**Background**

A firm rents out robotic welding cells to metalworking shops, by the month. It needs a six-axis arm for gas-shielded arc welding that stands on the floor of a cell. The arms move between customers several times a year. They are bolted down and plugged in by whoever is there, and they get knocked. The control cabinet (three-phase, 220 V) and the welding source already exist and are separate.

**Goals**

- Payload of 6 kg at the tool flange, and a reach of 1,470 mm from the axis of swing to the centre of the wrist.
- At least 140°/s on the three main axes and 240°/s on the three wrist axes.
- A swing of at least 280° in all, to serve tables on both sides.
- At least one and a half turns of the torch about its own mount, so that a tube is welded round in one pass.
- The wire's tip returns to a point within 0.2 mm.
- Welding at 300 A with 1.2 mm wire. The robot carries its own spool: 300 mm across, 100 mm wide, 52 mm bore, 20 kg.
- Nothing near the torch that catches on fixtures. A struck torch stops the robot.
- A fitter restores the axes' zero positions without measuring equipment.

**Constraints**

- 400 robots a year.
- The cell's frame has four M16 threads on a square of 260 mm, in a plate 350 mm square.
- The customers' hoists lift 250 kg.
- Spatter, grinding dust and oil, but no washing down. Grease must not reach the cables.
- Safety to ISO 10218-1. The arm must not drop when the power fails, and the swing must have a mechanical end.
- The maker casts and machines robot arms. Its accurate mills take pieces up to about 600 mm long. Fitters assemble at benches, without special rigs.

## Design

**What the stretched arm asks for**

The worst static case is the arm level and straight, with the payload on top of the torch. With my estimates of the links' masses, J2 must hold (24 kg × 0.3 m + 27 × 0.6 + 10 × 0.95 + 1.9 × 1.3 + 2.8 × 1.5 + 6 × 1.4) × 9.81 ≈ 470 N m. J3 needs about 140 N m. J4 and J5 need about 12 and 11 N m, as (6 kg × 0.10 m + 2.8 × 0.18) × 9.81 shows.

J1 carries no weight in torque, only inertia. At full stretch the links and the payload make 24 × 0.46² + 27 × 0.76² + 10 × 1.11² + 1.9 × 1.46² + 2.8 × 1.66² + 6 × 1.56² ≈ 59 kg m². Reaching 140°/s in half a second takes 59 × 4.9 ≈ 290 N m, and somewhat more for turret, spool and rotor.

**Links that add up to the reach**

J2 stands 160 mm forward of J1 and 512 mm up. The lower arm is 602 mm, and J4's line lies 200 mm above J3 with 680 mm to the wrist. The reach is 160 + 602 + √(680² + 200²) = 1,471 mm; with a lower arm of 600 it would fall 1 mm short.

A parallel linkage could bring the J3 motor down to the turret. The motor weighs 3.4 kg, so that saves 3.4 × 9.81 × 0.6 = 20 N m of J2's 470, and it adds a rod and its bearings for people to knock. I put the motor on the elbow.

**The torch cable goes through the arm**

A cable slung outside the forearm is simple, but it catches on fixtures. I run it through a hollow J4 and a hollow J6. The J4 motor can't then lie on J4's axis, so it sits beside the elbow, 114.3 mm off, and drives by belt. A sleeve of 51 mm bore through the reducer takes the 22 mm torch cable and two 9 mm motor leads.

The wire feeder rides behind the elbow, in line with J4. On the turret it would spare J2 the drive's 3 kg, or 3 × 9.81 × 0.5 = 15 N m, but the wire would then be pushed round two more joints. The spool stays on the turret, where its 20 kg doesn't load J2.

The J5 and J6 motors are 102 and 130 mm long, and the prong tips are 85 mm apart, so they don't fit at the wrist. They lie crosswise in the forearm's root and drive by belts 335 and 382.5 mm long between centres.

**Six drives, axis by axis**

| Axis | Motor, total ratio | Rated / peak N m | Static need |
|---|---|---|---|
| J1 | 2 kW, 90 | 420 / 1,050 | inertia only |
| J2 | 2 kW, 105 | 538 / 1,344 | 470 |
| J3 | 750 W, 105 | 202 / 504 | 140 |
| J4 | 400 W, 75 | 51 / 127 | 12 |
| J5 | 100 W, 106.7 | 22.5 / 56 | 11 |
| J6 | 100 W, 46.2 | 4.5 / 8 | depends on offset |

J1 to J3 have cycloidal reducers, and J4 and J5 strain-wave ones. J3's size, rated at 220 N m, would be overloaded twofold at J2. On J1 to J4 the reducers' own bearings carry the links, so their tilting ratings have to be confirmed with the supplier; the wrist has a second bearing in the left prong.

J6's motor has an 8:1 head and drives by belt, mitre pair and a spur pair round the hollow flange. The gearing limits J4 and J6, and the controller holds their motors to it. At 4.5 N m the payload's centre may lie 4.5 / (6 × 9.81) = 76 mm off J6's axis. Every motor has a brake.

**Iron near the floor, aluminium further out**

At 400 a year, sand castings suit the hollow, rounded links; a fabricated link would need jigging and welding each time. The castings part on one plane and have 1.5° of draft.

The pedestal is cast iron; turret and lower arm are ductile iron. Aluminium would lighten the lower arm, but this link costs only 24 × 0.3 × 9.81 = 71 N m at J2, and iron is more than twice as stiff in the same section. At its waist it is 96 × 48 mm with walls of 8. With its rounded edges the section modulus is about 36 cm³, so J2's peak gives 1,344 / 36 = 37 MPa. The core windows, sideways bending and fatigue still have to be worked out.

This arm is too long for the accurate mill. Its hubs are roughed on a long table, then both seats and faces are ground in one clamping, which makes J3 parallel to J2.

Elbow, forearm, wrist and side covers are A356. The forearm is under 600 mm long, and both J5 seats are bored in line from one side.

Sixteen M6 screws hold J2's case by friction: 16 × 16.4 kN × 0.1 × 0.078 m ≈ 2,050 N m, above the peak.

**A swing that ends on steel**

J1 works over ±160°. At 162° a dog on the turret meets a rubber pad on the pedestal's stop block. A stalled motor presses with 1,050 / 0.1305 = 8 kN. A runaway crushes the 12 mm pad and ends on steel at about 167°. Two 10 mm dowels take the blow. At the motor's 3,000 rpm, which is 200°/s at J1, and full stretch it brings ½ × 59 × 3.49² ≈ 359 J, and turret, spool and rotor add to that. Over the pad's whole 12 mm this alone is a mean of 30 kN besides the motor's 8, and rubber gives way by less, so dowels, block and dog have to be worked out for the higher peak at full speed and load, and tested. A buffer stops J2 at the rear, but J2's peak presses it with 1,344 / 0.115 = 12 kN, so buffer and shelf have to be worked out as well.

**Cables that twist and bend**

Six cables pass J1 inside a steel sleeve, which keeps the grease out, and a nylon guide that turns with the turret. They fill 41% of the guide's mouth and 46% of its foot. Loops in the pedestal give each cable 0.9 m to share the twist: 160 / 0.9 = 178° per metre. They are rated for 180, but a crushed pad's 167° makes it 186, so they need longer loops. J4 twists the torch cable and the J5 motor's lead by 190° in about 0.9 m, or 211° per metre, and the J6 motor's lead in only about 0.6 m, or 317° per metre; the suppliers must confirm that all three bear this.

The harness then loops to a channel outside the lower arm, and again to the elbow. At the torch, a rotary inlet lets J6 turn without twisting the cable. The power and signal connectors are coded, so neither hood fits the other.

**Building and servicing it**

The turret goes onto the pedestal with its reducer, then the lower arm with both of its reducers, elbow, forearm and wrist. In the wrist, an eccentric ring sets the spur gears' backlash and shims set the mitres'. Harness, torch, feeder and spool follow. Besides common bench tools this takes a hoist, shims and two spanners for notched rings, but no rig.

A 6 mm pin through two holes sets J1, J2 or J3 to zero; a 5 mm key in two notches sets each of the others. Three M12 threads on the turret take eye bolts.

The floor bolts are worst off with the arm over a corner of the foot. At J2's peak torque the bolt at the opposite corner is then pulled by (1,344 + 72 × 9.81 × 0.16) / 0.368 = 4.0 kN, which is little beside the 80 kN or so that an M16 of class 8.8 is tightened to.

**Check against the brief**

- Payload 6 kg: met statically on J2 to J4 with its centre up to 150 mm in front of the flange. J5 then needs 11 + 6 × 9.81 × 0.15 = 20 of its 22.5 N m, and the wrist's own weight adds to that, so wrist and torch have to be weighed first. On J6 it is met only while the centre stays within about 70 mm of the axis, since the bent torch takes a little of the torque.
- Reach: met, at 1,471 mm.
- Speeds: met on J1 to J4 and J6, whose motors need 3,000 rpm or less at the targets. At 240°/s J5's motor turns at 4,270 rpm, above the 3,000 at which it gives its rated power, so J5 is to be tested under load, and needs a faster motor if it falls short.
- Swing: met, 320°. Torch turn: met, 720°.
- Return within 0.2 mm: to be tested. J6's spur and mitre gears alone may take 0.08 mm each way.
- 300 A: to be tested. Torch and shock sensor are rated at 350 A and the socket at 400 A, but how warm the cables get inside the arm isn't known. The spool and wire fit.
- Nothing to catch: met on the forearm's outside. Between the prongs the torch cable lies open and bows as J5 turns, which is to be tested among fixtures. The harness loops beside the lower arm remain exposed and need a guard, which isn't in the model yet.
- Struck torch: a sensor in its mount opens the stop circuit; to be tested.
- Zeros without measuring equipment: met.
- Frame: met; the foot is 306 × 312 mm. Hoist: met, at 200 kg.
- Dust, spatter and grease: the gears' rooms are sealed. Bare joints would keep out spatter only, so the side covers, belt cover, side lid and connector plate go on with oil-proof flange sealant, which is renewed whenever one has been off. Dust and oil are still missed: the hatch lid, which stands 2 mm or more off the neck, and the feeder's hood and door keep out spatter only and need oil-proof gaskets, the cable guide's open mouth a soft hood that lets the cables twist, the holes in the feeder's end walls, which stand 5 mm off the torch cable and 3 mm off the control lead and the wire conduit, grommets that fit them, and the feeder's louvres a filter, which may warm the feed motor. All these have to be worked out and tested.
- ISO 10218-1: missed so far, and to be assessed once the J1 stop is worked out for a runaway and the limits of J2 and J3 are settled. Every axis has a brake, but the holding torques aren't given; the supplier has to confirm them, at J2 for at least 470 / 105 = 4.5 N m at the motor. The swing has its stop. J2 has no forward stop and J3 none, so the controller's limits guard them, and the arm can reach the floor. Those limits must be safety-rated; if the existing cabinet can't do that, J2 and J3 need stops, which cost working range. Stops tight enough to keep the arm off the floor would bar it from low work, so the programs must do that, as with other arms that stand on the floor. The model below has none of the changes that this text still asks for, and it isn't released until these limits, the brakes and the J1 stop are proven.

Two more points matter in service. The torch cable bends to an estimated 70 mm radius at the end of J5's range, so it is a wearing part; its supplier has to accept that radius, or J5's range must shrink. After a runaway into the J1 stop, stop and reducer need inspection.

design.py (build123d, millimetres) builds the pieces and their assembly, and ends with product, the parts list, where each made piece names the folder of its shop programs. Its other words: bodies: what moves as one, the first standing still; joins: how the copies of a body hold; joints: a tree, each at 0 in the pose drawn; couples: gears, screws, belts and cables; cables: drawn only; order: each copy with the way it comes from, and how far; show: about six seconds of the product at work; stands: false if it is held, hung or bolted down; mounted: what a wall, door or bench holds; part_of: the larger machine; carries: the load of its use; yearly: how many are made in a year; spec: the ratings, loads, sizes and flows of such a product; drives: what moves each axis; tools: tool points with their payload; tolerances: datums, sizes and fits that matter, by piece. Part 1 of 5:

FILE: design.py
"""Six-axis hollow-wrist arc welding robot: 6 kg, 1,470 mm reach. It faces -y, and its left is +x."""

import math
from collections import namedtuple
from functools import cache

from build123d import *


# ---------------------------------------------------------------- axes
SHOULDER_Y, SHOULDER_Z = -160, 512  # J2 from the foot of J1
ARM_LENGTH = 602  # J2 to J3
ELBOW_RISE = 200  # J3 to the line of J4
FOREARM_LENGTH = 680  # J3 to J5, along J4
FLANGE_Z = -98  # J5 to the tool flange
LEAN, DROOP, BEND = 43, 10, -22

# Each link's pieces are drawn in the frame of its joint.
BASE = TURRET = Location()
ARM = Pos(0, SHOULDER_Y, SHOULDER_Z) * Rot(-LEAN, 0, 0)
ELBOW = ARM * Pos(0, 0, ARM_LENGTH) * Rot(LEAN + DROOP, 0, 0)
FOREARM = ELBOW * Pos(0, 0, ELBOW_RISE)
WRIST = FOREARM * Pos(0, -FOREARM_LENGTH, 0) * Rot(BEND, 0, 0)

# ---------------------------------------------------------------- shop standards
DRAFT = 1.5  # degrees, on all sand castings; they part on a plane square to x
LEAD_IN = 0.5  # chamfer at the mouth of a seat
PRESS = 0.02  # by which a spigot is larger than the sleeve that is pressed onto it
TIGHT, TIGHT_SMALL = 0.012, 0.007  # k5: by which a shaft is larger than the bore of a large bearing, and of a small one; every outer ring slides in a seat of H6
BONDED = 0.02  # the play of an outer ring that slides in wet with retaining compound, where no shoulder can shut it in
KEYWAY = {2: 1, 3: 1.4, 5: 2.3, 6: 2.8}  # DIN 6885: a key's width, and its depth in the hub
KEY_SUNK = 0.6  # the share of its height that lies in the shaft
DRILL_POINT = 140
PITCH = {3: 0.5, 4: 0.7, 5: 0.8, 6: 1, 8: 1.25, 10: 1.5, 12: 1.75, 16: 2}
CLEARANCE = {3: 3.4, 4: 4.5, 5: 5.5, 6: 6.6, 8: 9, 10: 11, 12: 13.5, 16: 18}
HEAD = {3: 5.5, 4: 7, 5: 8.5, 6: 10, 8: 13, 10: 16, 12: 18, 16: 24}  # ISO 4762
SOCKET = {3: 2.5, 4: 3, 5: 4, 6: 5, 8: 6, 10: 8, 12: 10, 16: 14}
COUNTERBORE = {3: 6.5, 4: 8, 5: 10, 6: 11, 8: 15, 10: 18, 12: 20, 16: 28}
ON_FLOOR = (Align.CENTER, Align.CENTER, Align.MIN)
CUT = Mode.SUBTRACT


# ---------------------------------------------------------------- planes and patterns
def left(x, y=0, z=0):
    """A face that looks along +x; a spot on it is (y, z)."""
    return Plane((x, y, z), x_dir=(0, 1, 0), z_dir=(1, 0, 0))


def right(x, y=0, z=0):
    """A face that looks along -x; a spot on it is (-y, z)."""
    return Plane((x, y, z), x_dir=(0, -1, 0), z_dir=(-1, 0, 0))


def front(y, x=0, z=0):
    """A face that looks along -y; a spot on it is (x, z)."""
    return Plane((x, y, z), x_dir=(1, 0, 0), z_dir=(0, -1, 0))


def rear(y, x=0, z=0):
    """A face that looks along +y; a spot on it is (-x, z)."""
    return Plane((x, y, z), x_dir=(-1, 0, 0), z_dir=(0, 1, 0))


def top(z, x=0, y=0):
    """A face that looks up; a spot on it is (x, y)."""
    return Plane((x, y, z), x_dir=(1, 0, 0), z_dir=(0, 0, 1))


def under(z, x=0, y=0):
    """A face that looks down; a spot on it is (-x, y)."""
    return Plane((x, y, z), x_dir=(-1, 0, 0), z_dir=(0, 0, -1))


def polar(r, angle):
    return r * math.cos(math.radians(angle)), r * math.sin(math.radians(angle))


def circle_of(count, d, start=0):
    return [polar(d / 2, start + 360 * k / count) for k in range(count)]


def grid(u, v):
    """The four corners of a rectangle about the origin."""
    return [(-u / 2, -v / 2), (u / 2, -v / 2), (u / 2, v / 2), (-u / 2, v / 2)]


def box_corners(u0, u1, v0, v1, r=0):
    return [(u0, v0, r), (u1, v0, r), (u1, v1, r), (u0, v1, r)]


def flipped(spots):
    """The same spots or corners, seen from the opposite side."""
    return [(-u, *rest) for u, *rest in spots]


def octagon(u0, u1, v0, v1, cut, r=0):
    return [(u, v, r) for u, v in ((u0 + cut, v0), (u1 - cut, v0), (u1, v0 + cut), (u1, v1 - cut), (u1 - cut, v1), (u0 + cut, v1), (u0, v1 - cut), (u0, v0 + cut))]


def teardrop(big, small, reach):
    """Corners round a circle at the origin and a smaller one reach above it."""
    slope = math.degrees(math.asin((big - small) / reach))
    low, high = big * math.tan(math.radians(45 + slope / 2)), small * math.tan(math.radians(45 - slope / 2))
    return [(low, -big, big - 1), (high, reach + small, small - 1), (-high, reach + small, small - 1), (-low, -big, big - 1)]


def outline(corners, plane=Plane.XY, inset=0.0):
    """A sketch through corners (u, v) or (u, v, radius) on a plane, drawn in by inset."""
    points = [Vector(c[0], c[1]) for c in corners]
    turning = math.copysign(1, sum(a.cross(b).Z for a, b in zip(points, points[1:] + points[:1])))
    bends = []
    for k, here in enumerate(points):
        into, out = (here - points[k - 1]).normalized(), (points[(k + 1) % len(points)] - here).normalized()
        half = math.atan2(into.cross(out).Z, into.dot(out)) / 2
        inward = Vector(-into.Y - out.Y, into.X + out.X).normalized()
        here = here + inward * (turning * inset / math.cos(half))
        r = corners[k][2] if len(corners[k]) > 2 else 0
        r = r and max(r - inset * turning * math.copysign(1, half), min(r, 3))
        reach = r * abs(math.tan(half))
        bends.append((here - into * reach, here + inward * math.copysign(r / math.cos(half) - r, half), here + out * reach))
    edges = []
    for (start, middle, end), following in zip(bends, bends[1:] + bends[:1]):
        if (end - start).length > 1e-6:
            edges.append(Edge.make_three_point_arc(start, middle, end))
        if (following[0] - end).length > 1e-6:
            edges.append(Edge.make_line(end, following[0]))
    face = Face(Wire(edges))
    return plane * (face if face.normal_at().Z > 0 else -face)


def disc(d, plane=Plane.XY):
    return Face(Wire.make_circle(d / 2, plane))


def drafted(corners, plane, height, edge=0, draft=DRAFT):
    """A cast block that rises from a plane with draft, its far edge rounded. corners may be a diameter."""
    with BuildPart() as block:
        if isinstance(corners, list):
            loft([outline(corners, plane), outline(corners, plane.offset(height), height * math.tan(math.radians(draft)))], ruled=True)
        else:
            extrude(disc(corners, plane), height, taper=draft)
        if edge:
            fillet(block.faces().sort_by(Axis(plane.origin, plane.z_dir))[-1].edges(), edge)
    return block.part


def parted(corners, x0, x1, edge=0):
    """A cast block with corners (y, z) that lies across the parting at x = 0, from x0 to x1."""
    return drafted(flipped(corners), right(0), -x0, edge) + drafted(corners, left(0), x1, edge)


def crown(half):
    """What the draft takes off over half a width."""
    return half * math.tan(math.radians(DRAFT))


def lathed(profile, plane=Plane.XY):
    """A profile of (diameter, z) or (diameter, z, radius), revolved about the plane's normal."""
    with BuildPart() as turned:
        revolve(outline([(p[0] / 2, *p[1:]) for p in profile], Plane.XZ), Axis.Z)
    return turned.part.moved(Location(plane))


def rod(d, plane, z0, z1):
    return Solid.make_cylinder(d / 2, abs(z1 - z0), plane.offset(min(z0, z1)))


# ---------------------------------------------------------------- holes and seats
Holes = namedtuple("Holes", "plane spots d depth thread length pitch sunk_d sunk reamed through", defaults=(0, 0, 0, 0, 0, False, False))
Seat = namedtuple("Seat", "plane d depth fit", defaults=(False,))
Notch = namedtuple("Notch", "plane length depth width")  # milled from a plane's origin along its x, with round ends
GAUGE_PIN, GAUGE_KEY = 6, 5  # an axis is at zero when the pin passes both its holes (J1 to J3), or the key lies in both its notches (J4 to J6)


def tapped(plane, spots, size, length, through=False, pitch=0):
    """Threads of a full length; a blind one is drilled three pitches deeper."""
    pitch = pitch or PITCH[size]
    return Holes(plane, spots, round((size - pitch) * 20) / 20, length + (0 if through else 3 * pitch), size, length, pitch, through=through)


def passing(plane, spots, size, depth, sunk=0):
    """Clearance holes through a wall, counterbored by sunk."""
    return Holes(plane, spots, CLEARANCE[size], depth, sunk_d=COUNTERBORE[size] * bool(sunk), sunk=sunk, through=True)


def drilled(plane, spots, d, depth, through=True, reamed=False):
    return Holes(plane, spots, d, depth, reamed=reamed, through=through)


def gauge_hole(plane, spot, depth, through=True):
    return drilled(plane, [spot], GAUGE_PIN, depth, through, reamed=True)


def grease_port(face, depth, way=5, aside=0):
    """A spot face, a thread M10x1 and the way on to the grease, which may lie aside of the thread's axis."""
    return Seat(face.offset(6), 16, 6), tapped(face, [(0, 0)], 10, 10, pitch=1), drilled(face, [(aside, 0)], way, depth)


def places(holes):
    return [Location(holes.plane) * Pos(u, v) for u, v in holes.spots]


def machined(*features):
    """What the drills, taps, slot mills and boring tools take out."""
    solids = []
    for f in features:
        if isinstance(f, Seat):
            mouth = [(f.d + 2 * LEAD_IN, 0), (f.d, -LEAD_IN)] if f.fit else [(f.d, 0)]
            solids.append(lathed([(0, 0), *mouth, (f.d, -f.depth), (0, -f.depth)], f.plane))
            continue
        if isinstance(f, Notch):
            with BuildSketch(f.plane) as slot:
                SlotCenterPoint((f.length / 2, 0), (0, 0), f.width)
            solids.append(Solid.extrude(slot.sketch.face(), f.plane.z_dir * -f.depth))
            continue
        steps = [(f.thread, 0), (f.thread, -f.length)] if f.thread else [(f.sunk_d, 0), (f.sunk_d, -f.sunk), (f.d, -f.sunk)] if f.sunk else [(f.d, 0)]
        if f.thread and not f.through:
            steps.append((f.d, -f.length))
        if not (f.thread and f.through):
            steps.append((f.d, -f.depth))
        point = 0 if f.through else f.d / 2 / math.tan(math.radians(DRILL_POINT / 2))
        bit = lathed([(0, 0), *steps, (0, -f.depth - point)])
        solids += [bit.moved(place) for place in places(f)]
    return solids


def threads_of(*sets):
    """The tapped holes of a bought unit, as product lists them."""
    return [{"male": False, "d": h.thread, "pitch": h.pitch, "from": list(place.position), "to": list((place * Pos(0, 0, -h.length)).position)} for h in sets for place in places(h)]


# ---------------------------------------------------------------- teeth
PRESSURE_ANGLE = 20
BELT_PITCH, BELT_WIDTH, BELT_LINE = 5, 9, 0.57  # HTD 5M; its cord lies BELT_LINE above the pulley's rim
GROOVE_WIDTH, GROOVE_DEPTH = 3.2, 2.15


def flank(module, teeth, backlash, shift=0.0):
    """One side of an involute tooth from root to tip, as (radius, degrees from the tooth's middle)."""
    pitch_r, angle = module * teeth / 2, math.radians(PRESSURE_ANGLE)
    base_r, tip_r, root_r = pitch_r * math.cos(angle), pitch_r + module * (1 + shift), pitch_r - module * (1.25 - shift)
    thick = module * (math.pi / 2 + 2 * shift * math.tan(angle)) - backlash

    def half(r):
        a = math.acos(min(base_r / r, 1))
        return math.degrees(thick / 2 / pitch_r + math.tan(angle) - angle - math.tan(a) + a)

    foot_r = root_r + 0.3 * module
    radii = [foot_r + (tip_r - foot_r) * k / 4 for k in range(5)]
    return [(root_r, half(foot_r) + math.degrees(0.22 * module / root_r)), *[(r, half(r)) for r in radii]]


def gear_outline(module, teeth, backlash, plane, shift=0.0):
    """Spur teeth, the first one on the plane's x."""
    side, edges = flank(module, teeth, backlash, shift), []
    for k in range(teeth):
        up, down, following = ([Vector(*polar(r, 360 * n / teeth + way * a)) for r, a in side] for n, way in ((k, -1), (k, 1), (k + 1, -1)))
        edges += [Edge.make_spline(up), Edge.make_line(up[-1], down[-1]), Edge.make_spline(down[::-1]), Edge.make_line(down[0], following[0])]
    return plane * Face(Wire(edges))


def pulley_rim(teeth):
    return teeth * BELT_PITCH / math.pi - 2 * BELT_LINE


def pulley_grooves(teeth, z):
    """The round-bottomed grooves of a toothed pulley, as a sketch at height z."""
    with BuildSketch(top(z)) as grooves:
        with PolarLocations(pulley_rim(teeth) / 2 - GROOVE_DEPTH + 2.5, teeth):
            SlotOverall(5, GROOVE_WIDTH)
    return grooves.sketch


def belt(teeth_a, teeth_b, centres):
    """The back of a toothed belt round pulleys at the origin and at x = centres."""
    def loop(extra):
        a, b = (pulley_rim(teeth) / 2 + extra for teeth in (teeth_a, teeth_b))
        turn = math.degrees(math.acos((a - b) / centres))
        (u0, v0), (u1, v1) = polar(a, turn), polar(b, turn)
        return Face(Wire([Edge.make_three_point_arc((u0, v0), (-a, 0), (u0, -v0)), Edge.make_line((u0, -v0), (centres + u1, -v1)),
                          Edge.make_three_point_arc((centres + u1, -v1), (centres + b, 0), (centres + u1, v1)), Edge.make_line((centres + u1, v1), (u0, v0))]))
    with BuildPart() as band:
        extrude(loop(1.7), BELT_WIDTH)
        extrude(loop(0), BELT_WIDTH, mode=CUT)
    return band.part


# ---------------------------------------------------------------- bent sheet
def strip(path, thickness, radius, plane):
    """The section of a bent sheet: path runs along one face, and the metal lies to its left."""
    points = [Vector(*p) for p in path]
    ways = [(b - a).normalized() for a, b in zip(points, points[1:])]
    near, far = [], []
    for here, into, out in zip(points, ways[:1] + ways, ways + ways[-1:]):
        turn = math.atan2(into.cross(out).Z, into.dot(out))
        across = here + Vector(-into.Y - out.Y, into.X + out.X).normalized() * (thickness / math.cos(turn / 2))
        bent = abs(turn) > 1e-6
        near.append((here.X, here.Y, bent * (radius + thickness * (turn > 0))))
        far.append((across.X, across.Y, bent * (radius + thickness * (turn < 0))))
    return outline(near + far[::-1], plane)


# ================================================================ standard parts
def cap_screw(size, length):
    """ISO 4762."""
    with BuildPart() as screw:
        add(lathed([(0, -length), (0.8 * size, -length), (size, 0.1 * size - length), (size, 0), (HEAD[size], 0), (HEAD[size], 0.9 * size), (HEAD[size] - 0.2 * size, size), (0, size)]))
        with BuildSketch(top(size)):
            RegularPolygon(SOCKET[size] / 2, 6, major_radius=False)
        extrude(amount=-0.55 * size, mode=CUT)
    return screw.part


def button_screw(size, length):
    """ISO 7380."""
    with BuildPart() as screw:
        add(lathed([(0, -length), (0.8 * size, -length), (size, 0.1 * size - length), (size, 0), (1.9 * size, 0), (1.9 * size, 0.1 * size), (1.5 * size, 0.38 * size), (0.8 * size, 0.55 * size), (0, 0.55 * size)]))
        with BuildSketch(top(0.55 * size)):
            RegularPolygon(0.31 * size, 6, major_radius=False)
        extrude(amount=-0.35 * size, mode=CUT)
    return screw.part


def set_screw(size, length):
    """ISO 4026."""
    with BuildPart() as screw:
        add(lathed([(0, -length), (0.75 * size, -length), (size, 0.12 * size - length), (size, 0), (0, 0)]))
        with BuildSketch():
            RegularPolygon(size / 4, 6, major_radius=False)
        extrude(amount=-size / 2, mode=CUT)
    return screw.part


def ring(bore, outside, width):
    with BuildPart() as part:
        Cylinder(outside / 2, width, align=ON_FLOOR)
        Hole(bore / 2)
    return part.part


def inner_ring(bore, outside, width):
    return ring(bore, bore + 0.32 * (outside - bore), width)


def outer_ring(bore, outside, width):
    """With its balls or rollers and its seals, which stand back from the faces."""
    low, high = bore + 0.32 * (outside - bore) + 0.1, outside - 0.32 * (outside - bore)
    with BuildPart() as part:
        add(lathed([(low, 0.3), (high, 0.3), (high, 0), (outside, 0), (outside, width), (high, width), (high, width - 0.3), (low, width - 0.3)]))
    return part.part


def oil_seal(shaft, outside, width):
    """DIN 3760; its back stands on z = 0, and the lip faces the grease."""
    with BuildPart() as seal:
        add(lathed([(shaft + 1.5, 0), (outside, 0), (outside, width), (outside - 2.5, width), (outside - 2.5, 1.5), (shaft + 4, 1.5), (shaft + 4, width - 1), (shaft, width - 1), (shaft, width - 2), (shaft + 1.5, width - 3)]))
    return seal.part


def o_ring(bore, cord=2):
    with BuildPart() as seal:
        Torus((bore + cord) / 2, cord / 2)
    return seal.part


def o_ring_groove(bore, plane):
    """For a cord of 2 in a face: 1.55 deep and 2.7 wide."""
    return lathed([(bore - 0.5, 0), (bore + 4.9, 0), (bore + 4.9, -1.55), (bore - 0.5, -1.55)], plane)


def make_grease_plug():
    """DIN 908 M10x1."""
    with BuildPart() as plug:
        add(lathed([(0, -8), (9, -8), (10, -7.5), (10, 0), (14, 0), (14, 2.6), (13.2, 3), (0, 3)]))
        with BuildSketch(top(3)):
            RegularPolygon(2.5, 6, major_radius=False)
        extrude(amount=-5, mode=CUT)
    return plug.part


def dowel(d, length):
    """ISO 2338, or ISO 8734 if hardened."""
    with BuildPart() as pin:
        add(lathed([(0, 0), (0.8 * d, 0), (d, 0.1 * d), (d, length - 0.1 * d), (0.8 * d, length), (0, length)]))
    return pin.part


def screw_heads(size, plane, spots):
    """The screws that show on a bought unit."""
    head = cap_screw(size, 2)
    return [head.moved(Location(plane) * Pos(*spot)) for spot in spots]


Shaft = namedtuple("Shaft", "shaft key")


def parallel_key(size, length):
    """DIN 6885 A, along y; the shaft's skin is at z = 0."""
    with BuildPart() as key:
        with BuildSketch(top(-KEY_SUNK * size.key)):
            SlotOverall(length, size.key, rotation=90)
        extrude(amount=size.key)
    return key.part


def keyway(size, z0, z1):
    """DIN 6885, in a hub."""
    return Solid.make_box(keyway_depth(size), size.key, z1 - z0, top(z0, 0, -size.key / 2))


def keyway_depth(size):
    return size.shaft / 2 + KEYWAY[size.key]


CLINCH_HOLE, TIE = 5.4, (4.8, 1.2)  # for a self-clinching nut M4; width and thickness of a cable tie


def make_clinch_nut():
    return lathed([(4, -0.9), (CLINCH_HOLE, -0.9), (CLINCH_HOLE, 0), (7.9, 0), (7.9, 2), (4, 2)])


def cable_tie(inside):
    """Drawn tight round these corners; its head lies under them."""
    width, thick = TIE
    with BuildPart() as tie:
        extrude(outline(inside, inset=-thick), width / 2, both=True)
        with Locations((0, min(corner[1] for corner in inside) - 2.6)):
            Box(6, 5, 7)
        extrude(outline(inside), width, both=True, mode=CUT)
    return tie.part


GLAND_THREAD, GLAND_HEIGHT, GLAND_FLATS = (20, 1.5, 7), 20, 22  # diameter, pitch and length
HYBRID_D, POWER_D = 9, 11  # the leads of J3 to J6 and of the feeder; the power leads of J1 and J2


def make_gland():
    """Split cable gland M20x1.5: it is put round a lead whose plug has passed the hole."""
    d, _, length = GLAND_THREAD
    with BuildPart() as gland:
        add(lathed([(0, -length), (d, -length), (d, 0), (19, 0), (19, 6), (21, 6), (21, GLAND_HEIGHT - 4), (15, GLAND_HEIGHT), (0, GLAND_HEIGHT)]))
        for z, height in ((0, 3), (5, 9)):
            with BuildSketch(top(z)):
                RegularPolygon(GLAND_FLATS / 2, 6, major_radius=False)
            extrude(amount=height)
        Hole(HYBRID_D / 2)
    return gland.part


# ================================================================ servo motors: the flange is at z = 0, the shaft points down
Servo = namedtuple("Servo", "frame pilot pilot_h circle screw flange length cap shaft shaft_l key")
SERVO_130 = Servo(130, 110, 5, 145, 8, 14, 201, 34, 22, 55, 6)  # J1, J2
SERVO_80 = Servo(80, 70, 3, 90, 6, 8, 142, 26, 19, 35, 6)  # J3
SERVO_60 = Servo(60, 50, 3, 70, 5, 7, 128, 28, 14, 30, 5)  # J4
SERVO_40 = Servo(40, 30, 2.5, 46, 3, 5, 102, 22, 8, 26, 3)  # J5
GEARED_40 = SERVO_40._replace(length=130)  # J6, with its planetary head
LEAD_PLUG_D, LEAD_PLUG_L, SOCKET_BLOCK = 17, 30, 22  # one keyed plug for the power, brake and encoder of each of J3 to J6
J3_SOCKET, J4_SOCKET, J5_SOCKET, J6_SOCKET = (tapped(face, [(0, 0)], 14, 6, through=True, pitch=1) for face in (top(113, 0, -52), under(49, 0, -42), right(-20, 0, 26), right(-20, 0, 50)))
Plug = namedtuple("Plug", "thread pitch depth d height tail")
POWER_PLUG, ENCODER_PLUG = Plug(28, 1.5, 12, 38, 58, 44), Plug(16, 1, 8, 22, 30, 32)
POWER_SOCKET = Plane(Rot(0, 0, 14) * Location(front(-80, 0, 118)))
ENCODER_SOCKET = Plane(Rot(0, 0, 14) * Location(front(-48, 0, 187)))


def motor_spots(servo):
    return circle_of(4, servo.circle, 45)


def motor_screws(servo, face):
    """Where the screws bear on the flange of a motor that stands on face."""
    return passing(face.offset(servo.flange), motor_spots(servo), servo.screw, servo.flange)


def shaft_thread(servo):
    return tapped(under(-servo.shaft_l), [(0, 0)], *((6, 16) if servo.shaft > 15 else (5, 16) if servo.shaft > 10 else (3, 8)))


def rotor_profile(servo, gap=0.0):
    """Journal, magnet drum, brake disc and encoder stub."""
    inside, journal, drum = servo.length - servo.cap, servo.shaft + 3 + 2 * min(gap, 0.03), servo.frame * 0.45 + 2 * gap
    a, b, c, d = 0.16 * inside - gap, 0.66 * inside + gap, 0.8 * inside - gap, 0.86 * inside + gap
    return [(journal, a), (drum, a), (drum, b), (journal, b), (journal, c), (1.3 * drum, c), (1.3 * drum, d), (journal, d), (journal, inside - 2 + gap), (0, inside - 2 + gap)]


def shoulder_z(servo):
    return -servo.pilot_h - 1.5


def fitted_key(size, z, length):
    """The key that comes in the shaft of a bought unit: DIN 6885, h9 in a keyway of JS9, so that both flanks bear."""
    return Solid.make_box(size.key / 2, size.key, length, top(z, size.shaft / 2 - 0.5, -size.key / 2))


def servo_ring(servo):
    """The bore of the O-ring in its flange."""
    return servo.pilot + 3


def servo_shaft(servo):
    with BuildPart() as shaft:
        add(lathed([(0, -servo.shaft_l), (servo.shaft - 1, -servo.shaft_l), (servo.shaft, 0.5 - servo.shaft_l), (servo.shaft, shoulder_z(servo)), (servo.shaft + 3, shoulder_z(servo)), *rotor_profile(servo)]))
        add(fitted_key(servo, 2 - servo.shaft_l, servo.shaft_l - 16))
        add(machined(shaft_thread(servo)), mode=CUT)
    return shaft.part


def servo_bore(servo):
    return lathed([(0, -servo.pilot_h), (servo.shaft + 3.06, -servo.pilot_h), *rotor_profile(servo, 0.4)])


def square_section(servo, z):
    """The body's outline, with its corners cleared for the screws."""
    with BuildSketch(top(z)) as section:
        RectangleRounded(servo.frame, servo.frame, servo.frame / 10)
        with PolarLocations(servo.circle / 2 + servo.screw, 4, 45):
            RectangleRounded(HEAD[servo.screw] + 2 * servo.screw + 1, HEAD[servo.screw] + 2 * servo.screw + 1, servo.screw, mode=CUT)
    return section.sketch


def servo_case(servo, socket):
    body = servo.length - servo.cap
    with BuildPart() as case:
        with BuildSketch():
            RectangleRounded(servo.frame, servo.frame, servo.frame / 12)
            with Locations(motor_spots(servo)):
                Circle(CLEARANCE[servo.screw] / 2, mode=CUT)
        extrude(amount=servo.flange)
        extrude(square_section(servo, servo.flange), body - servo.flange)
        add(rod(servo.pilot - 0.02, top(0), -servo.pilot_h, 0))
        with BuildSketch(top(0.66 * body)):  # seam between stator and brake
            Rectangle(servo.frame + 2, servo.frame + 2)
            Rectangle(servo.frame - 1, servo.frame - 1, mode=CUT)
        extrude(amount=0.8, mode=CUT)
        add(servo_bore(servo), mode=CUT)
        if servo.frame > 40:
            add(o_ring_groove(servo_ring(servo), under(0)), mode=CUT)
            extrude(outline(box_corners(-SOCKET_BLOCK / 2, SOCKET_BLOCK / 2, -9.5, 13, 1), socket.plane), -SOCKET_BLOCK)
        add(machined(socket), mode=CUT)
    return case.part


def cap_corners(servo):
    half = servo.frame / 2 - 0.5
    corner = 2 * half - (servo.circle - HEAD[servo.screw] - 1) / math.sqrt(2)  # lets the screws pass
    return octagon(-half, half, -half, half, corner, 2)


def servo_cap(servo):
    """The encoder's cover; on the larger ones, its screws lie in notches at the corners."""
    with BuildPart() as cap:
        extrude(outline(cap_corners(servo), top(servo.length - servo.cap)), servo.cap)
        fillet(cap.faces().sort_by(Axis.Z)[-1].edges(), 1.5)
        if servo.frame > 40:
            seat, spots = top(servo.length - servo.cap + 5), circle_of(4, servo.circle - HEAD[servo.screw] - 7, 45)
            with BuildSketch(seat), Locations(spots):
                Circle(4)
            extrude(amount=servo.cap, mode=CUT)
            add(screw_heads(3, seat, spots))
    return cap.part


def make_lead_plug():
    """Straight, with a coupling screw; it passes the hole of a gland."""
    thread, d = J3_SOCKET.thread, LEAD_PLUG_D
    with BuildPart() as plug:
        add(lathed([(0, -5), (thread - 1, -5), (thread, -4.5), (thread, 0), (d, 0), (d, 11), (d - 2, 12), (d - 2, LEAD_PLUG_L - 6), (HYBRID_D + 3, LEAD_PLUG_L), (0, LEAD_PLUG_L)]))
    return plug.part


def make_big_servo():
    servo, fins_from, fins_to, body_d = SERVO_130, 92, 160, 124
    cap_z = servo.length - servo.cap
    with BuildPart() as case:
        extrude(outline(octagon(-65, 65, -65, 65, 7)), servo.flange)
        with Locations(motor_spots(servo)):
            Hole(CLEARANCE[servo.screw] / 2)
        with BuildSketch(top(servo.flange)):
            Circle(body_d / 2 - 2)
            with PolarLocations(58, 4):
                Rectangle(10, 30)
            with PolarLocations(60, 4, 22):  # ribs of the tie screws
                RectangleRounded(17, 13, 3)
        extrude(amount=fins_from - servo.flange)
        with BuildSketch(top(fins_from)):
            Circle(body_d / 2)
            with PolarLocations(body_d / 2, 60, 3):
                Rectangle(5, 3, mode=CUT)
        extrude(amount=fins_to - fins_from)
        with Locations(top(fins_from)), PolarLocations(63, 4, 22):
            Cylinder(5.5, 10, align=ON_FLOOR, mode=CUT)
        add(screw_heads(5, top(fins_from), circle_of(4, 126, 22)))
        add(lathed([(0, fins_to), (body_d - 6, fins_to), (body_d - 14, cap_z), (96, cap_z), (96, cap_z + 6), (88, cap_z + 8), (86, servo.length, 4), (0, servo.length)]))
        with Locations(top(cap_z)), PolarLocations(48, 4, 45):
            Cylinder(5.5, 9, align=ON_FLOOR)
        add(screw_heads(3, top(cap_z + 9), circle_of(4, 98, 45)))
        with Locations(POWER_SOCKET.offset(-14)):
            Box(44, 44, 28)
        with Locations(ENCODER_SOCKET.offset(-8)):
            Box(24, 24, 16)
        add([rod(POWER_PLUG.thread, POWER_SOCKET, 0, POWER_PLUG.depth), rod(ENCODER_PLUG.thread, ENCODER_SOCKET, 0, ENCODER_PLUG.depth), rod(servo.pilot - 0.02, top(0), -servo.pilot_h, 0)])
        add([servo_bore(servo), o_ring_groove(servo_ring(servo), under(0))], mode=CUT)
    return case.part


def plug_outlet(kind):
    return left(kind.tail, 0, kind.height - 0.42 * kind.d)


def elbow_plug(kind):
    """A keyed right-angle plug: its coupling nut stands on z = 0, and the lead leaves along +x."""
    thread, _, depth, d, height, tail = kind
    with BuildPart() as plug:
        add(lathed([(thread, 0), (d, 0), (d, 0.36 * height), (0.86 * d, 0.36 * height), (0.86 * d, 0.42 * height), (0.94 * d, 0.42 * height), (0.94 * d, 0.55 * height),
                    (0.84 * d, 0.55 * height), (0.84 * d, height, 0.2 * d), (0, height), (0, depth), (thread, depth)]))
        add([ring(0.94 * d, d + 1, 0.03 * height).moved(Pos(0, 0, share * height)) for share in (0.06, 0.27)], mode=CUT)
        add([rod(0.7 * d, plug_outlet(kind), -tail, 0), rod(0.8 * d, plug_outlet(kind), -0.45 * tail, -0.1 * tail)])
        if kind is ENCODER_PLUG:  # its head is square
            extrude(outline(box_corners(*[way * 0.44 * d for way in (-1, 1, -1, 1)], 1.5), top(height + 0.5)), -0.55 * height)
        else:  # two screws close its cable clamp
            clamp = top(plug_outlet(kind).origin.Z + 5, 0.72 * tail)
            extrude(outline(box_corners(-5, 5, -0.58 * d, 0.58 * d, 2), clamp), -10)
            add(screw_heads(3, clamp, circle_of(2, 0.98 * d, 90)))
    return plug.part


# ================================================================ cycloidal reducers: the carrier's face is at z = 0
Reducer = namedtuple("Reducer", "outside circle count screw flange_from flange_to pilot length carrier carrier_circle carrier_count carrier_screw bore seal")
J1_REDUCER = Reducer(196, 180, 12, 8, 19, 37, 164, 63, 146, 114, 9, 10, 88, 74)  # its carrier seals on the sleeve, inside the screws
J2_REDUCER = Reducer(174, 156, 16, 6, 13, 33, 142, 65, 130, 86, 9, 10, 40, 118)
J3_REDUCER = Reducer(133, 123, 16, 5, 25, 45, 112, 64, 100, 52, 8, 8, 32, 88)


def case_spots(unit):
    return circle_of(unit.count, unit.circle, 180 / unit.count)


def carrier_spots(unit):
    return circle_of(unit.carrier_count, unit.carrier_circle, 180 / unit.carrier_count)


def carrier_threads(unit):
    return tapped(under(0), flipped(carrier_spots(unit)), unit.carrier_screw, 2 * unit.carrier_screw)


def reducer_case(unit, end_cover=False):
    bore = unit.carrier + 0.06
    with BuildPart() as case:
        add(lathed([(bore, 5), (unit.pilot, 5), (unit.pilot, unit.flange_from), (unit.outside - 1, unit.flange_from), (unit.outside, unit.flange_from + 0.5), (unit.outside, unit.flange_to),
                    (unit.pilot - 0.02, unit.flange_to), (unit.pilot - 0.02, unit.flange_to + 4), (unit.pilot - 3.1, unit.flange_to + 4), (unit.pilot - 3.1, unit.flange_to + 6.7),
                    (unit.pilot - 0.02, unit.flange_to + 6.7), (unit.pilot - 0.02, unit.length - 1), (unit.pilot - 2, unit.length), (bore, unit.length),
                    (bore, unit.length - 9.95), (bore + 4, unit.length - 9.95), (bore + 4, 14.95), (bore, 14.95)]))
        if end_cover:
            add(ring(unit.bore - 16, unit.pilot - 4, 2).moved(Pos(0, 0, unit.length - 0.5)))
        add(machined(passing(under(unit.flange_from), case_spots(unit), unit.screw, unit.flange_to - unit.flange_from)), mode=CUT)
    return case.part


def reducer_carrier(unit, *holes, neck=0):
    """Output flange, crankshafts and discs as one; holes are those for its dowels or its grease."""
    d = unit.carrier
    bore = [(unit.bore, unit.length - 1), (unit.bore, 30), (neck, 30), (neck, 0)] if neck else [(unit.bore, unit.length - 1), (unit.bore, 0)]
    with BuildPart() as carrier:
        add(lathed([(d - 1, 0), (d - 0.02, 0.5), (d - 0.02, 15), (d + 4, 15), (d + 4, unit.length - 10), (d, unit.length - 10), (d, unit.length - 1), *bore]))
        add([*machined(carrier_threads(unit), *holes), o_ring_groove(unit.seal, under(0))], mode=CUT)
    return carrier.part


def input_gear(unit, servo, reach):
    """The reducer's sun pinion, keyed to the motor's shaft and drawn on by a screw; in the motor's coordinates. Its teeth aren't drawn."""
    hub = unit.bore - 2
    with BuildPart() as gear:
        add(lathed([(servo.shaft + 0.02, -12), (hub, -12), (hub, -reach), (12, -reach), (12, -servo.shaft_l - 10), (6.6, -servo.shaft_l - 10), (6.6, -servo.shaft_l), (servo.shaft + 0.02, -servo.shaft_l)]))
        add(keyway(servo, -servo.shaft_l, -12), mode=CUT)
    return gear.part


# ================================================================ pedestal
FOOT = 26  # thickness of the foot under the bolt heads
FOOT_BOLTS = [(u, v + 20) for u, v in grid(260, 260)]  # four holes of 18 on a square of 260, for M16 floor bolts
FLOOR_BOLT, FLOOR_BOLT_DRAWN = (16, 50), FOOT - 1  # size and length, and how much of it is drawn
FOOT_HALF, FOOT_FRONT, FOOT_REAR = 153, -140, 172
FOOT_WAIST = (138, -62, 68)  # half width, from y, to y
DECK_Z = 270
DECK, PEDESTAL_WALL = 24, 14
# z, half width, front, rear, front corner cut, rear corner cut
PEDESTAL_ROWS = [(FOOT - 4, 127, -131, 143, 58, 46), (DECK_Z, 111, -114, 118, 52, 30)]
PANEL_TILT = 12  # the connector panel at the rear leans forward
PANEL = Plane((0, 152, 174), x_dir=(-1, 0, 0), z_dir=(0, *polar(1, PANEL_TILT)))
PANEL_HALF, PANEL_HEIGHT, PANEL_CUT = 102, 160, box_corners(-104, 104, -84, 84)
PANEL_WINDOW = box_corners(-82, 82, -57, 57, 8)
PANEL_SPOTS = [*grid(182, 134), (0, 67), (0, -67)]
LUG_HALF, LUG_Y = 44, -148
J1_FACE = top(DECK_Z - 3)
SLEEVE_D, SLEEVE_BORE, SLEEVE_FLANGE = 65, 61, (87, 3)
BLEND = 7  # between body and foot
STOP_SEAT, STOP_Y = top(DECK_Z - 12), (-146, -118)  # where the stop block stands on the lug
STOP_CUT = box_corners(-LUG_HALF - 14, LUG_HALF + 14, LUG_Y - 12, STOP_Y[1] + 0.5)
BUMPER_SPOTS, STOP_DOWEL, STOP_DOWEL_SPOTS = [(-35, -130), (35, -130)], (10, 24), [(-9, -130), (9, -130)]
J1_GAUGE_AT, REAR_PAD_Y = (0, 123), 133
DRAIN_AT, DRAIN_D, DRAIN_RING = polar(64, 80), 7, 8  # the old grease leaves through the reducer's carrier and the deck
DRAIN_FACE = rear(REAR_PAD_Y - 2, DRAIN_AT[0], DECK_Z - 12.5)
DRAIN_CUT = (box_corners(-36, 36, DRAIN_FACE.origin.Y, 160, 10.5), top(DECK_Z - 21))
SIDE_SLOPE = math.degrees(math.atan2(PEDESTAL_ROWS[0][1] - PEDESTAL_ROWS[1][1], DECK_Z - PEDESTAL_ROWS[0][0]))
RATING_FACE = Plane(Location(right(-PEDESTAL_ROWS[1][1], 50, DECK_Z)) * Rot(-SIDE_SLOPE, 0, 0) * Pos(0, -69))
RATING_PLATE, RATING_SPOTS, RATING_STUD = (58, 78, 1), grid(50, 70), (2.5, 6)

FOOT_HOLES = passing(top(FOOT + 5), FOOT_BOLTS, 16, FOOT + 5, sunk=5)
FOOT_DOWELS = drilled(under(0), [(-138, 108), (138, 108)], 12, 16, through=False, reamed=True)  # 12 H7
J1_CARRIER_SEAT = Seat(top(DECK_Z), J1_REDUCER.carrier, 3, True)
J1_SLEEVE_SEAT = Seat(J1_FACE, *SLEEVE_FLANGE)
J1_CABLE_HOLE = Seat(J1_FACE, SLEEVE_D + 4, DECK)
J1_CARRIER_HOLES = passing(under(DECK_Z - DECK), flipped(carrier_spots(J1_REDUCER)), 10, DECK - 3, sunk=2)
BUMPER_THREADS = tapped(STOP_SEAT, BUMPER_SPOTS, 8, 20)
STOP_DOWEL_HOLES = drilled(STOP_SEAT, STOP_DOWEL_SPOTS, STOP_DOWEL[0], STOP_DOWEL[1] / 2, through=False, reamed=True)  # their floors shut the dowels in
PEDESTAL_GAUGE = gauge_hole(top(DECK_Z), J1_GAUGE_AT, 9, through=False)
DRAIN_SEAT, DRAIN_WAY = Seat(top(J1_FACE.origin.Z, *DRAIN_AT), DRAIN_RING + 4.4, 1.55), drilled(J1_FACE, [DRAIN_AT], DRAIN_D, 13, through=False)
DRAIN_PORT, CARRIER_DRAIN = grease_port(DRAIN_FACE, round(DRAIN_FACE.origin.Y - DRAIN_AT[1]) - 1, 6)[1:], drilled(under(0), flipped([DRAIN_AT]), DRAIN_D, J1_REDUCER.length)
RATING_HOLES = drilled(RATING_FACE, RATING_SPOTS, RATING_STUD[0], PEDESTAL_WALL + 3)
DECK_TOOLING = passing(J1_FACE, circle_of(9, 100), 6, DECK - 3)  # hold it while the sole is milled
PANEL_THREADS = tapped(PANEL, PANEL_SPOTS, 5, 10)


def pedestal_row(row, inset=0):
    z, half, y0, y1, cut0, cut1 = row
    side = [(half - cut0, y0 + crown(half - cut0), 22), (half, y0 + cut0, 30), (half, y1 - cut1, 22), (half - cut1, y1 - crown(half - cut1), 22)]
    return outline([(0, y0), *side, (0, y1), *flipped(side)[::-1]], top(z), inset)


@cache
def pedestal_skin():
    waist, waist_from, waist_to = FOOT_WAIST
    side = [(FOOT_HALF - 14, FOOT_FRONT + crown(FOOT_HALF), 8), (FOOT_HALF, FOOT_FRONT + 18, 8), (FOOT_HALF, waist_from - 15, 8), (waist, waist_from, 8),
            (waist, waist_to, 8), (FOOT_HALF, waist_to + 15, 8), (FOOT_HALF, FOOT_REAR - 18, 8), (FOOT_HALF - 14, FOOT_REAR - crown(FOOT_HALF), 8)]
    lug = [(LUG_Y, STOP_SEAT.origin.Z + 4), (LUG_Y, DECK_Z - 32, 16), (-116, DECK_Z - 78), (-104, DECK_Z - 78), (-104, STOP_SEAT.origin.Z + 4)]
    low, high = (PANEL.from_local_coords((0, v, 4)) for v in (-PANEL_HEIGHT / 2, PANEL_HEIGHT / 2))
    panel = [(108, 70), (140, 78), (low.Y, low.Z), (high.Y, high.Z), (108, DECK_Z - 2)]
    with BuildPart() as skin:
        extrude(outline([(0, FOOT_FRONT), *side, (0, FOOT_REAR), *flipped(side)[::-1]]), FOOT + 6)
        extrude(outline([(-160, 0), (160, 0), (160, FOOT + 1.2), (0, FOOT + 1.2 + crown(160)), (-160, FOOT + 1.2)], front(200)), 400, mode=Mode.INTERSECT)
        loft([pedestal_row(row) for row in PEDESTAL_ROWS], ruled=True)
        fillet(skin.edges(Select.NEW), BLEND)
        add(parted(lug, -LUG_HALF, LUG_HALF))
        add(parted(box_corners(105, REAR_PAD_Y, DECK_Z - DECK, DECK_Z + 4), -24, 24))  # pad of the gauge hole and the drain
        add(parted(panel, -PANEL_HALF, PANEL_HALF))
    return skin.part


def pedestal_mouth(z=0):
    return pedestal_row((z, *PEDESTAL_ROWS[0][1:]), PEDESTAL_WALL)


@cache
def pedestal_room():
    with BuildPart() as room:
        loft([pedestal_mouth(), pedestal_mouth(FOOT), pedestal_row((DECK_Z - DECK, *PEDESTAL_ROWS[1][1:]), PEDESTAL_WALL)], ruled=True)
        extrude(outline(PANEL_WINDOW, PANEL), -64)
    return room.part


def make_pedestal():
    with BuildPart() as pedestal:
        add(pedestal_skin())
        split(bisect_by=top(DECK_Z), keep=Keep.BOTTOM)
        extrude(outline(PANEL_CUT, PANEL), 10, mode=CUT)
        extrude(outline(STOP_CUT, STOP_SEAT), 10, mode=CUT)
        extrude(outline(*DRAIN_CUT), DECK, mode=CUT)
        add(pedestal_room(), mode=CUT)
        add(machined(FOOT_HOLES, FOOT_DOWELS, J1_CARRIER_SEAT, J1_SLEEVE_SEAT, J1_CABLE_HOLE, J1_CARRIER_HOLES, BUMPER_THREADS, PANEL_THREADS), mode=CUT)
        add(machined(STOP_DOWEL_HOLES, PEDESTAL_GAUGE, DRAIN_SEAT, DRAIN_WAY, *DRAIN_PORT, RATING_HOLES, DECK_TOOLING), mode=CUT)
    return pedestal.part


def make_floor_bolt():
    """It goes on into the cell's frame, but is drawn only as far as the floor"""
    return cap_screw(FLOOR_BOLT[0], FLOOR_BOLT_DRAWN)


def make_rating_plate():
    with BuildPart() as plate:
        with BuildSketch():
            RectangleRounded(*RATING_PLATE[:2], 4)
            with Locations(RATING_SPOTS):
                Circle(RATING_STUD[0] / 2 + 0.15, mode=CUT)
        extrude(amount=RATING_PLATE[2])
    return plate.part


def make_rating_stud():
    """Grooved pin with a round head, ISO 8746."""
    d, length = RATING_STUD
    with BuildPart() as stud:
        add(lathed([(0, -length), (d - 0.6, -length), (d, 0.5 - length), (d, 0), (4.6, 0), (4.6, 1.6, 1.5), (0, 1.6)]))
    return stud.part


# ---------------------------------------------------------------- stop of J1
J1_RANGE, OVERRUN = 160, 2  # the turret's dog meets a bumper so many degrees past the range
DOG_HALF, DOG_R, DOG_Z = 12, (119, 142), (277, 304)  # half its width, and the radii and heights of the face that strikes
BUMPER_THICK, BUMPER_Z, STOP_FOOT = 12, (277, 295), 8  # the heads of the block's screws end 3 under the dog
STOP_FLANKS = [Plane(Rot(0, 0, way * (J1_RANGE + OVERRUN)) * Location(side(-way * (DOG_HALF + BUMPER_THICK), sum(DOG_R) / 2, sum(BUMPER_Z) / 2))) for way, side in ((1, left), (-1, right))]
STOP_TOP, STOP_PLAN = top(BUMPER_Z[1]), box_corners(-LUG_HALF, LUG_HALF, *STOP_Y, 3)
BUMPER_HALVES = ((DOG_R[1] - DOG_R[0]) / 2, (BUMPER_Z[1] - BUMPER_Z[0]) / 2)
BUMPER_EDGE = box_corners(*(way * half for half in BUMPER_HALVES for way in (-1, 1)), 2)
BUMPER_HOLES = passing(STOP_SEAT.offset(STOP_FOOT), BUMPER_SPOTS, 8, STOP_FOOT)
BLOCK_DOWEL_HOLES = STOP_DOWEL_HOLES._replace(plane=under(STOP_SEAT.origin.Z))


def abutment():
    """Its corners; each flank is parallel to the dog's face as that meets it."""
    flank = STOP_FLANKS[1]
    side = [(flank.origin.X + (y - flank.origin.Y) * flank.x_dir.X / flank.x_dir.Y, y) for y in STOP_Y]
    return [*side, *flipped(side)[::-1]]


def make_stop_block():
    """Backs the bumpers. Two dowels take the blow, and the screws only hold it down."""
    with BuildPart() as block:
        extrude(outline(STOP_PLAN, STOP_SEAT), STOP_FOOT)
        extrude(outline(abutment(), STOP_SEAT), STOP_TOP.origin.Z - STOP_SEAT.origin.Z)
        add(machined(BUMPER_HOLES, BLOCK_DOWEL_HOLES), mode=CUT)
    return block.part


def make_j1_bumper():
    """A pad of 90 Shore A on each flank of the stop block; the turret's dog meets it squarely."""
    with BuildPart() as bumper:
        extrude(outline(BUMPER_EDGE), BUMPER_THICK)
    return bumper.part


# ---------------------------------------------------------------- connector panel
PLATE, PLATE_SIZE = 5, (196, 148)
CONNECTOR_AT, CONNECTOR_WINDOW = [(-33, 39), (-33, -27)], (66, 35)  # signals, power; a hood is 57 wide over its levers
CONNECTOR_SPOTS = grid(83, 32)  # heavy-duty connector, size 10 B
WELD_SOCKET_AT, GAS_INLET_AT, EARTH_AT = (60, -36), (28, -24), (-4, 6)
SOCKET_BARREL, SOCKET_FLATS, SOCKET_STUD = (20, 15), 18, (12, 30)  # the welding socket's insulating barrel M20x1 and its stud, each with its depth; the flats keep it from turning
SOCKET_NUT, LUG_WASHER, LUG_NUT = (SOCKET_BARREL[0], 24, 5), (13, 24, 2.5), (SOCKET_STUD[0], 18, 6)  # the last two are ISO 7089 and ISO 4035
LUG_PALM, LUG_REACH, LUG_LENGTH, LUG_TURN = (23, 3), 22, 23, 105  # the angled lug: its barrel lies LUG_REACH from the stud
LUG_BOOT, BOOT_WALL, BOOT_GRIP = (17, 10, 29), 1.5, 1  # the boot's two radii and its depth; by the last its neck is tighter than the barrel
BATTERY_AT, BATTERY_WINDOW, BATTERY_SPOTS = (50, -1), (36, 19), [(-25, 0), (25, 0)]
BOARD_AT, BOARD_SIZE, BOARD_THICK, BOARD_GAP = (48, 35), (62, 38), 1.6, 10
BOARD_SPOTS, BOARD_HOLE, BOARD_IN, BOARD_OUT = grid(54, 30), 3.2, (-20, 0), (14, 8)  # screws; sockets for the cells and for the encoders
PLATE_FACE = top(PLATE)
PLATE_THREADS = tapped(PLATE_FACE, [(u + du, v + dv) for u, v in CONNECTOR_AT for du, dv in CONNECTOR_SPOTS], 4, PLATE, through=True)
BATTERY_THREADS = tapped(PLATE_FACE, [(BATTERY_AT[0] + u, BATTERY_AT[1] + v) for u, v in BATTERY_SPOTS], 4, PLATE, through=True)
STANDOFF_HOLES = drilled(PLATE_FACE, [(BOARD_AT[0] + u, BOARD_AT[1] + v) for u, v in BOARD_SPOTS], 4.2, PLATE, reamed=True)
GAS_INLET_THREAD = tapped(PLATE_FACE, [GAS_INLET_AT], 10, PLATE, through=True, pitch=1)
EARTH_THREAD = tapped(PLATE_FACE, [EARTH_AT], 5, PLATE, through=True)
POST_THREADS = tapped(PLATE_FACE, [(-49, -50), (21, -50)], 6, PLATE, through=True)
POST_D, POST_NECK, TIE_DEPTH, TIE_TURNS = 10, 8, 80, (0, -65)  # the posts that the harness and the welding cable are tied to, and the side on which each cable lies
HARNESS_D, WELD_CABLE_D = 28, 15  # five leads of 9 round the gas hose of 7 make 25, without their sleeve
EARTH_LUG = (5.3, 10, 1)

PLATE_DRILLING = (PLATE_THREADS, BATTERY_THREADS, STANDOFF_HOLES, GAS_INLET_THREAD, EARTH_THREAD, POST_THREADS)


def barrel_section(play=0.0):
    with BuildSketch() as section:
        Circle((SOCKET_BARREL[0] + play) / 2)
        Rectangle(SOCKET_FLATS + play, 2 * SOCKET_BARREL[0], mode=Mode.INTERSECT)
    return section.sketch


def make_connector_plate():
    barrel_hole = barrel_section(0.4)
    with BuildPart() as plate:
        with BuildSketch():
            RectangleRounded(*PLATE_SIZE, 6)
            with Locations(PANEL_SPOTS):
                Circle(CLEARANCE[5] / 2, mode=CUT)
            with Locations(CONNECTOR_AT):
                RectangleRounded(*CONNECTOR_WINDOW, 3, mode=CUT)
            with Locations(BATTERY_AT):
                RectangleRounded(*BATTERY_WINDOW, 3, mode=CUT)
            with Locations(WELD_SOCKET_AT):
                add(barrel_hole, mode=CUT)
        extrude(amount=PLATE)
        add(machined(*PLATE_DRILLING), mode=CUT)
    return plate.part


def base_connector(male):
    """Bulkhead housing with its insert and locking pegs. Power comes in on pins and the signals on sockets, and their coding pins stand at opposite corners, so that neither hood goes on the other."""
    with BuildPart() as connector:
        extrude(outline(box_corners(-46.5, 46.5, -21.5, 21.5, 4)), 4)
        extrude(outline(box_corners(-36.5, 36.5, -20.5, 20.5, 6)), 28)
        extrude(outline(box_corners(-32, 32, -17, 17, 3)), -16)
        extrude(outline(box_corners(-32, 32, -17, 17, 3), top(28)), -12, mode=CUT)
        if not male:
            extrude(outline(box_corners(-24, 24, -14, 14, 2), top(16)), 11)
        add([rod(4, top(16, way * 28.5, way * (13.5 if male else -13.5)), 0, 12) for way in (-1, 1)])
        add([rod(6, front(way * 22, u, 21), -2, 2) for u in (-22, 22) for way in (-1, 1)])
        add(machined(passing(top(4), CONNECTOR_SPOTS, 4, 4)), mode=CUT)
    return connector.part


def make_battery_box():
    """Holds two cells of size AA; its lid is opened from outside."""
    with BuildPart() as box:
        extrude(outline(box_corners(-30, 30, -12, 12, 4)), 4)
        extrude(outline(box_corners(-17.5, 17.5, -9, 9, 3), top(7)), -66)
        add(machined(passing(top(4), BATTERY_SPOTS, 4, 4)), mode=CUT)
    return box.part


def make_weld_socket():
    """For a welding plug of 13 mm. Its collar and barrel insulate it from the plate."""
    barrel, depth, (stud, end) = barrel_section(), SOCKET_BARREL[1], SOCKET_STUD
    with BuildPart() as socket:
        add(lathed([(0, -end), (stud, -end), (stud, 0), (34, 0), (34, 12), (30, 16), (0, 16)]))
        extrude(barrel, -depth)
        add(rod(13, top(0), -8, 16), mode=CUT)
    return socket.part


def make_weld_lug():
    """Tubular cable lug, angled by 90 degrees; the welding cable is crimped into its barrel."""
    palm, thick = LUG_PALM
    with BuildPart() as lug:
        extrude(outline(teardrop(palm / 2, WELD_CABLE_D / 2, LUG_REACH)), thick)
        Hole(LUG_WASHER[0] / 2)
        add(ring(10, WELD_CABLE_D, LUG_LENGTH - thick).moved(Pos(0, LUG_REACH, thick)))
    return lug.part


def make_lug_boot():
    """Covers all live metal, from the plate to the cable's jacket."""
    big, small, depth = LUG_BOOT
    plan, neck = teardrop(big, small, LUG_REACH), top(0, 0, LUG_REACH)
    with BuildPart() as boot:
        extrude(outline(plan), depth)
        add(rod(WELD_CABLE_D + 2 * BOOT_WALL, neck, depth, depth + 10))
        extrude(outline(plan, inset=BOOT_WALL), depth - BOOT_WALL, mode=CUT)
        add(rod(WELD_CABLE_D - BOOT_GRIP, neck, 0, depth + 10), mode=CUT)
    return boot.part


def make_gas_inlet():
    with BuildPart() as inlet:
        add(lathed([(4, -20), (7, -20), (7, -8), (10, -8), (10, 0), (16, 0), (16, 6), (12, 6), (12, 20), (4, 20)]))
    return inlet.part


def make_tie_post():
    """Its neck keeps the tie from sliding."""
    near, far = (way * (TIE[0] / 2 + 0.2) - TIE_DEPTH for way in (1, -1))
    with BuildPart() as post:
        add(lathed([(0, PLATE), (POST_THREADS.thread, PLATE), (POST_THREADS.thread, 0), (POST_D, 0), (POST_D, near), (POST_NECK, near), (POST_NECK, far), (POST_D, far), (POST_D, far - 4), (0, far - 4)]))
    return post.part


def post_tie(d):
    """Round a cable at the origin and a post's neck above it."""
    return cable_tie(teardrop(d / 2, POST_NECK / 2, (d + POST_D) / 2))


def make_battery_board():
    """Feeds the six encoders from the cells; its capacitor of 0.1 F bridges a change of cells for five minutes."""
    with BuildPart() as board:
        with BuildSketch():
            Rectangle(*BOARD_SIZE)
            with Locations(BOARD_SPOTS):
                Circle(BOARD_HOLE / 2, mode=CUT)
        extrude(amount=BOARD_THICK)
    return board.part


SLEEVE_Z = (J1_FACE.origin.Z - SLEEVE_FLANGE[1], 405)
J1_SLEEVE_PROFILE = [(SLEEVE_BORE + 2, 0), (SLEEVE_FLANGE[0] - 0.1, 0), (SLEEVE_FLANGE[0] - 0.1, SLEEVE_FLANGE[1]), (SLEEVE_D, SLEEVE_FLANGE[1]), (SLEEVE_D, SLEEVE_Z[1] - SLEEVE_Z[0] - 2),
                     (SLEEVE_D - 1.4, SLEEVE_Z[1] - SLEEVE_Z[0]), (SLEEVE_BORE + 1, SLEEVE_Z[1] - SLEEVE_Z[0]), (SLEEVE_BORE, SLEEVE_Z[1] - SLEEVE_Z[0] - 0.5), (SLEEVE_BORE, 1)]


def make_j1_sleeve():
    """Keeps the grease of J1 from the cables."""
    with BuildPart() as sleeve:
        add(lathed(J1_SLEEVE_PROFILE))
    return sleeve.part


# ================================================================ turret
SKIRT_D, SKIRT_Z, PLATEAU_Z, PLATEAU_TOP = 226, 276, 408, 414
GEAR_MODULE, PINION_TEETH, CENTRE_TEETH, GEAR_BACKLASH = 2, 28, 72, 0.06
J1_MOTOR_X = GEAR_MODULE * (PINION_TEETH + CENTRE_TEETH) / 2
J1_MOTOR_FACE = Plane((J1_MOTOR_X, 0, PLATEAU_Z), x_dir=(0, -1, 0), z_dir=(0, 0, 1))
J1_CASE_Z = J1_FACE.origin.Z + J1_REDUCER.flange_to
CHAMBER_Z = (332, 380)  # room of the centre gear
J1_BEARING, J1_SEAL = (75, 95, 10), (SLEEVE_D, 80, 8)  # 6815 and DIN 3760
J1_BEARING_Z, J1_SEAL_Z = 384, 404
J2_X, J2_MOTOR_X, WALL_X = -55, -27, (-34, 8)  # faces of the carrier and of the motor; the wall's two sides
J2_FACE = right(J2_X, SHOULDER_Y, SHOULDER_Z)
J2_MOTOR_FACE = left(J2_MOTOR_X, SHOULDER_Y, SHOULDER_Z)
J2_BOSS_D, J2_BORE = 162, 44
WALL_TOP = 596
WALL = [(-243, 440, 30), (-245, 563, 14), (-210, WALL_TOP + 1.5, 14), (-110, WALL_TOP + 1.5, 14), (-76, 563, 14), (-72, 420, 6), (-60, 410), (-60, 372), (-196, 400, 20)]
CHIN = [(-241, 460), (-92, 460), (-76, 400), (-60, 392), (-60, 337), (-204, 355, 8), (-238, 425, 40)]
CHIN_FRONT = [(-9, 330), (52, 330), (51, 374), (0, 456), (-46, 446), (-47, 428)]
HOOD = octagon(-67.5, 67.5, -67.5, 67.5, 10, 10.5)  # the pocket round the J2 motor
BRACKET_X = 150  # the pad for the spool bracket
BRACKET_SPOTS, BRACKET_CUT = [(-2, 356), (34, 356)], box_corners(-66, 66, 314, 378)
ZERO_BLOCK_FACE = top(WALL_TOP - 4, -38, SHOULDER_Y)
ZERO_BLOCK_SPOTS, ZERO_BLOCK_CUT = [(0, -11), (0, 11)], (box_corners(-28, 28, 0, 24, 6.5), right(-23, *list(ZERO_BLOCK_FACE.origin)[1:]))
J1_MOTOR_CUT = box_corners(J1_MOTOR_X - 67, J1_MOTOR_X + 84, -84, 84, 10.5)
J2_PLUG_FACE = front(SHOULDER_Y - 77.5, -45, SHOULDER_Z)
J1_PLUG_FACE = right(-110, 0, 342)
GUIDE_FACE, GUIDE_CIRCLE, GUIDE_TURN, GUIDE_EAR = top(PLATEAU_TOP - 3), 94, 70, (14, 3)  # the seat of the cable guide, its screws, and the width and thickness of its ears
J1_OUTLET_FACE = top(GUIDE_FACE.origin.Z, -12, 56)  # lets the air out as the grease is filled
HARNESS_PAD = Plane(GUIDE_FACE.origin, x_dir=(*polar(1, 140), 0), z_dir=(0, 0, 1))  # its x is the way that the harness takes
HARNESS_CUT = box_corners(30, 84, -26, 26, 6.5)
EYE_COLLAR, EYE_RING = 30, 54  # three eye bolts DIN 580 M12 stand round the centre of mass; each ring has room to turn until its collar is seated
PLATEAU_X, PLATEAU_HALF, EYE_PAD = -62, 69, EYE_COLLAR / 2 + 2
FRONT_EYE, REAR_EYE = (-8, -114), (45, PLATEAU_HALF + EYE_RING / 2 + 2)
LIFTING_PADS = [(top(WALL_TOP + 4), [FRONT_EYE]), (top(398), [REAR_EYE, *flipped([REAR_EYE])])]
J2_BUFFER, J2_BUFFER_FACE = (32, 45, 12), top(408, -108, -45)  # diameter, height and stud; the lower arm meets it just past its rear limit
SKIRT_BOSS = left(119, -13, 316)  # for an earth strap
ZERO_DOWEL, ZERO_DOWEL_SPOTS = (4, 12), [(-8, 0), (8, 0)]

J1_FLANGE_ROOM = Seat(under(SKIRT_Z), J1_REDUCER.outside + 4, J1_CASE_Z - SKIRT_Z)
J1_CASE_SEAT = Seat(under(J1_CASE_Z), J1_REDUCER.pilot, CHAMBER_Z[0] - J1_CASE_Z, True)
J1_CASE_THREADS = tapped(under(J1_CASE_Z), case_spots(J1_REDUCER), 8, 16)
J1_BEARING_SEAT = Seat(under(CHAMBER_Z[1]), J1_BEARING[1] + BONDED, J1_BEARING_Z + J1_BEARING[2] - CHAMBER_Z[1], True)
J1_SEAL_SEAT = Seat(under(J1_BEARING_Z + J1_BEARING[2]), J1_SEAL[1], J1_SEAL_Z - J1_BEARING_Z - J1_BEARING[2], True)
J1_THROAT = Seat(under(J1_SEAL_Z), SLEEVE_D + 4, PLATEAU_TOP - J1_SEAL_Z)
GUIDE_FACING, GUIDE_THREADS = Seat(GUIDE_FACE.offset(4), GUIDE_CIRCLE + GUIDE_EAR[0] + 2, 4), tapped(GUIDE_FACE, circle_of(2, GUIDE_CIRCLE, GUIDE_TURN), 4, 8)
J1_MOTOR_SEAT = Seat(J1_MOTOR_FACE, SERVO_130.pilot, SERVO_130.pilot_h + 1, True)
J1_MOTOR_THREADS = tapped(J1_MOTOR_FACE, motor_spots(SERVO_130), 8, 14)
J2_CARRIER_SEAT = Seat(J2_FACE.offset(3), J2_REDUCER.carrier, 3, True)
J2_MOTOR_SEAT = Seat(J2_MOTOR_FACE, SERVO_130.pilot, SERVO_130.pilot_h + 1, True)
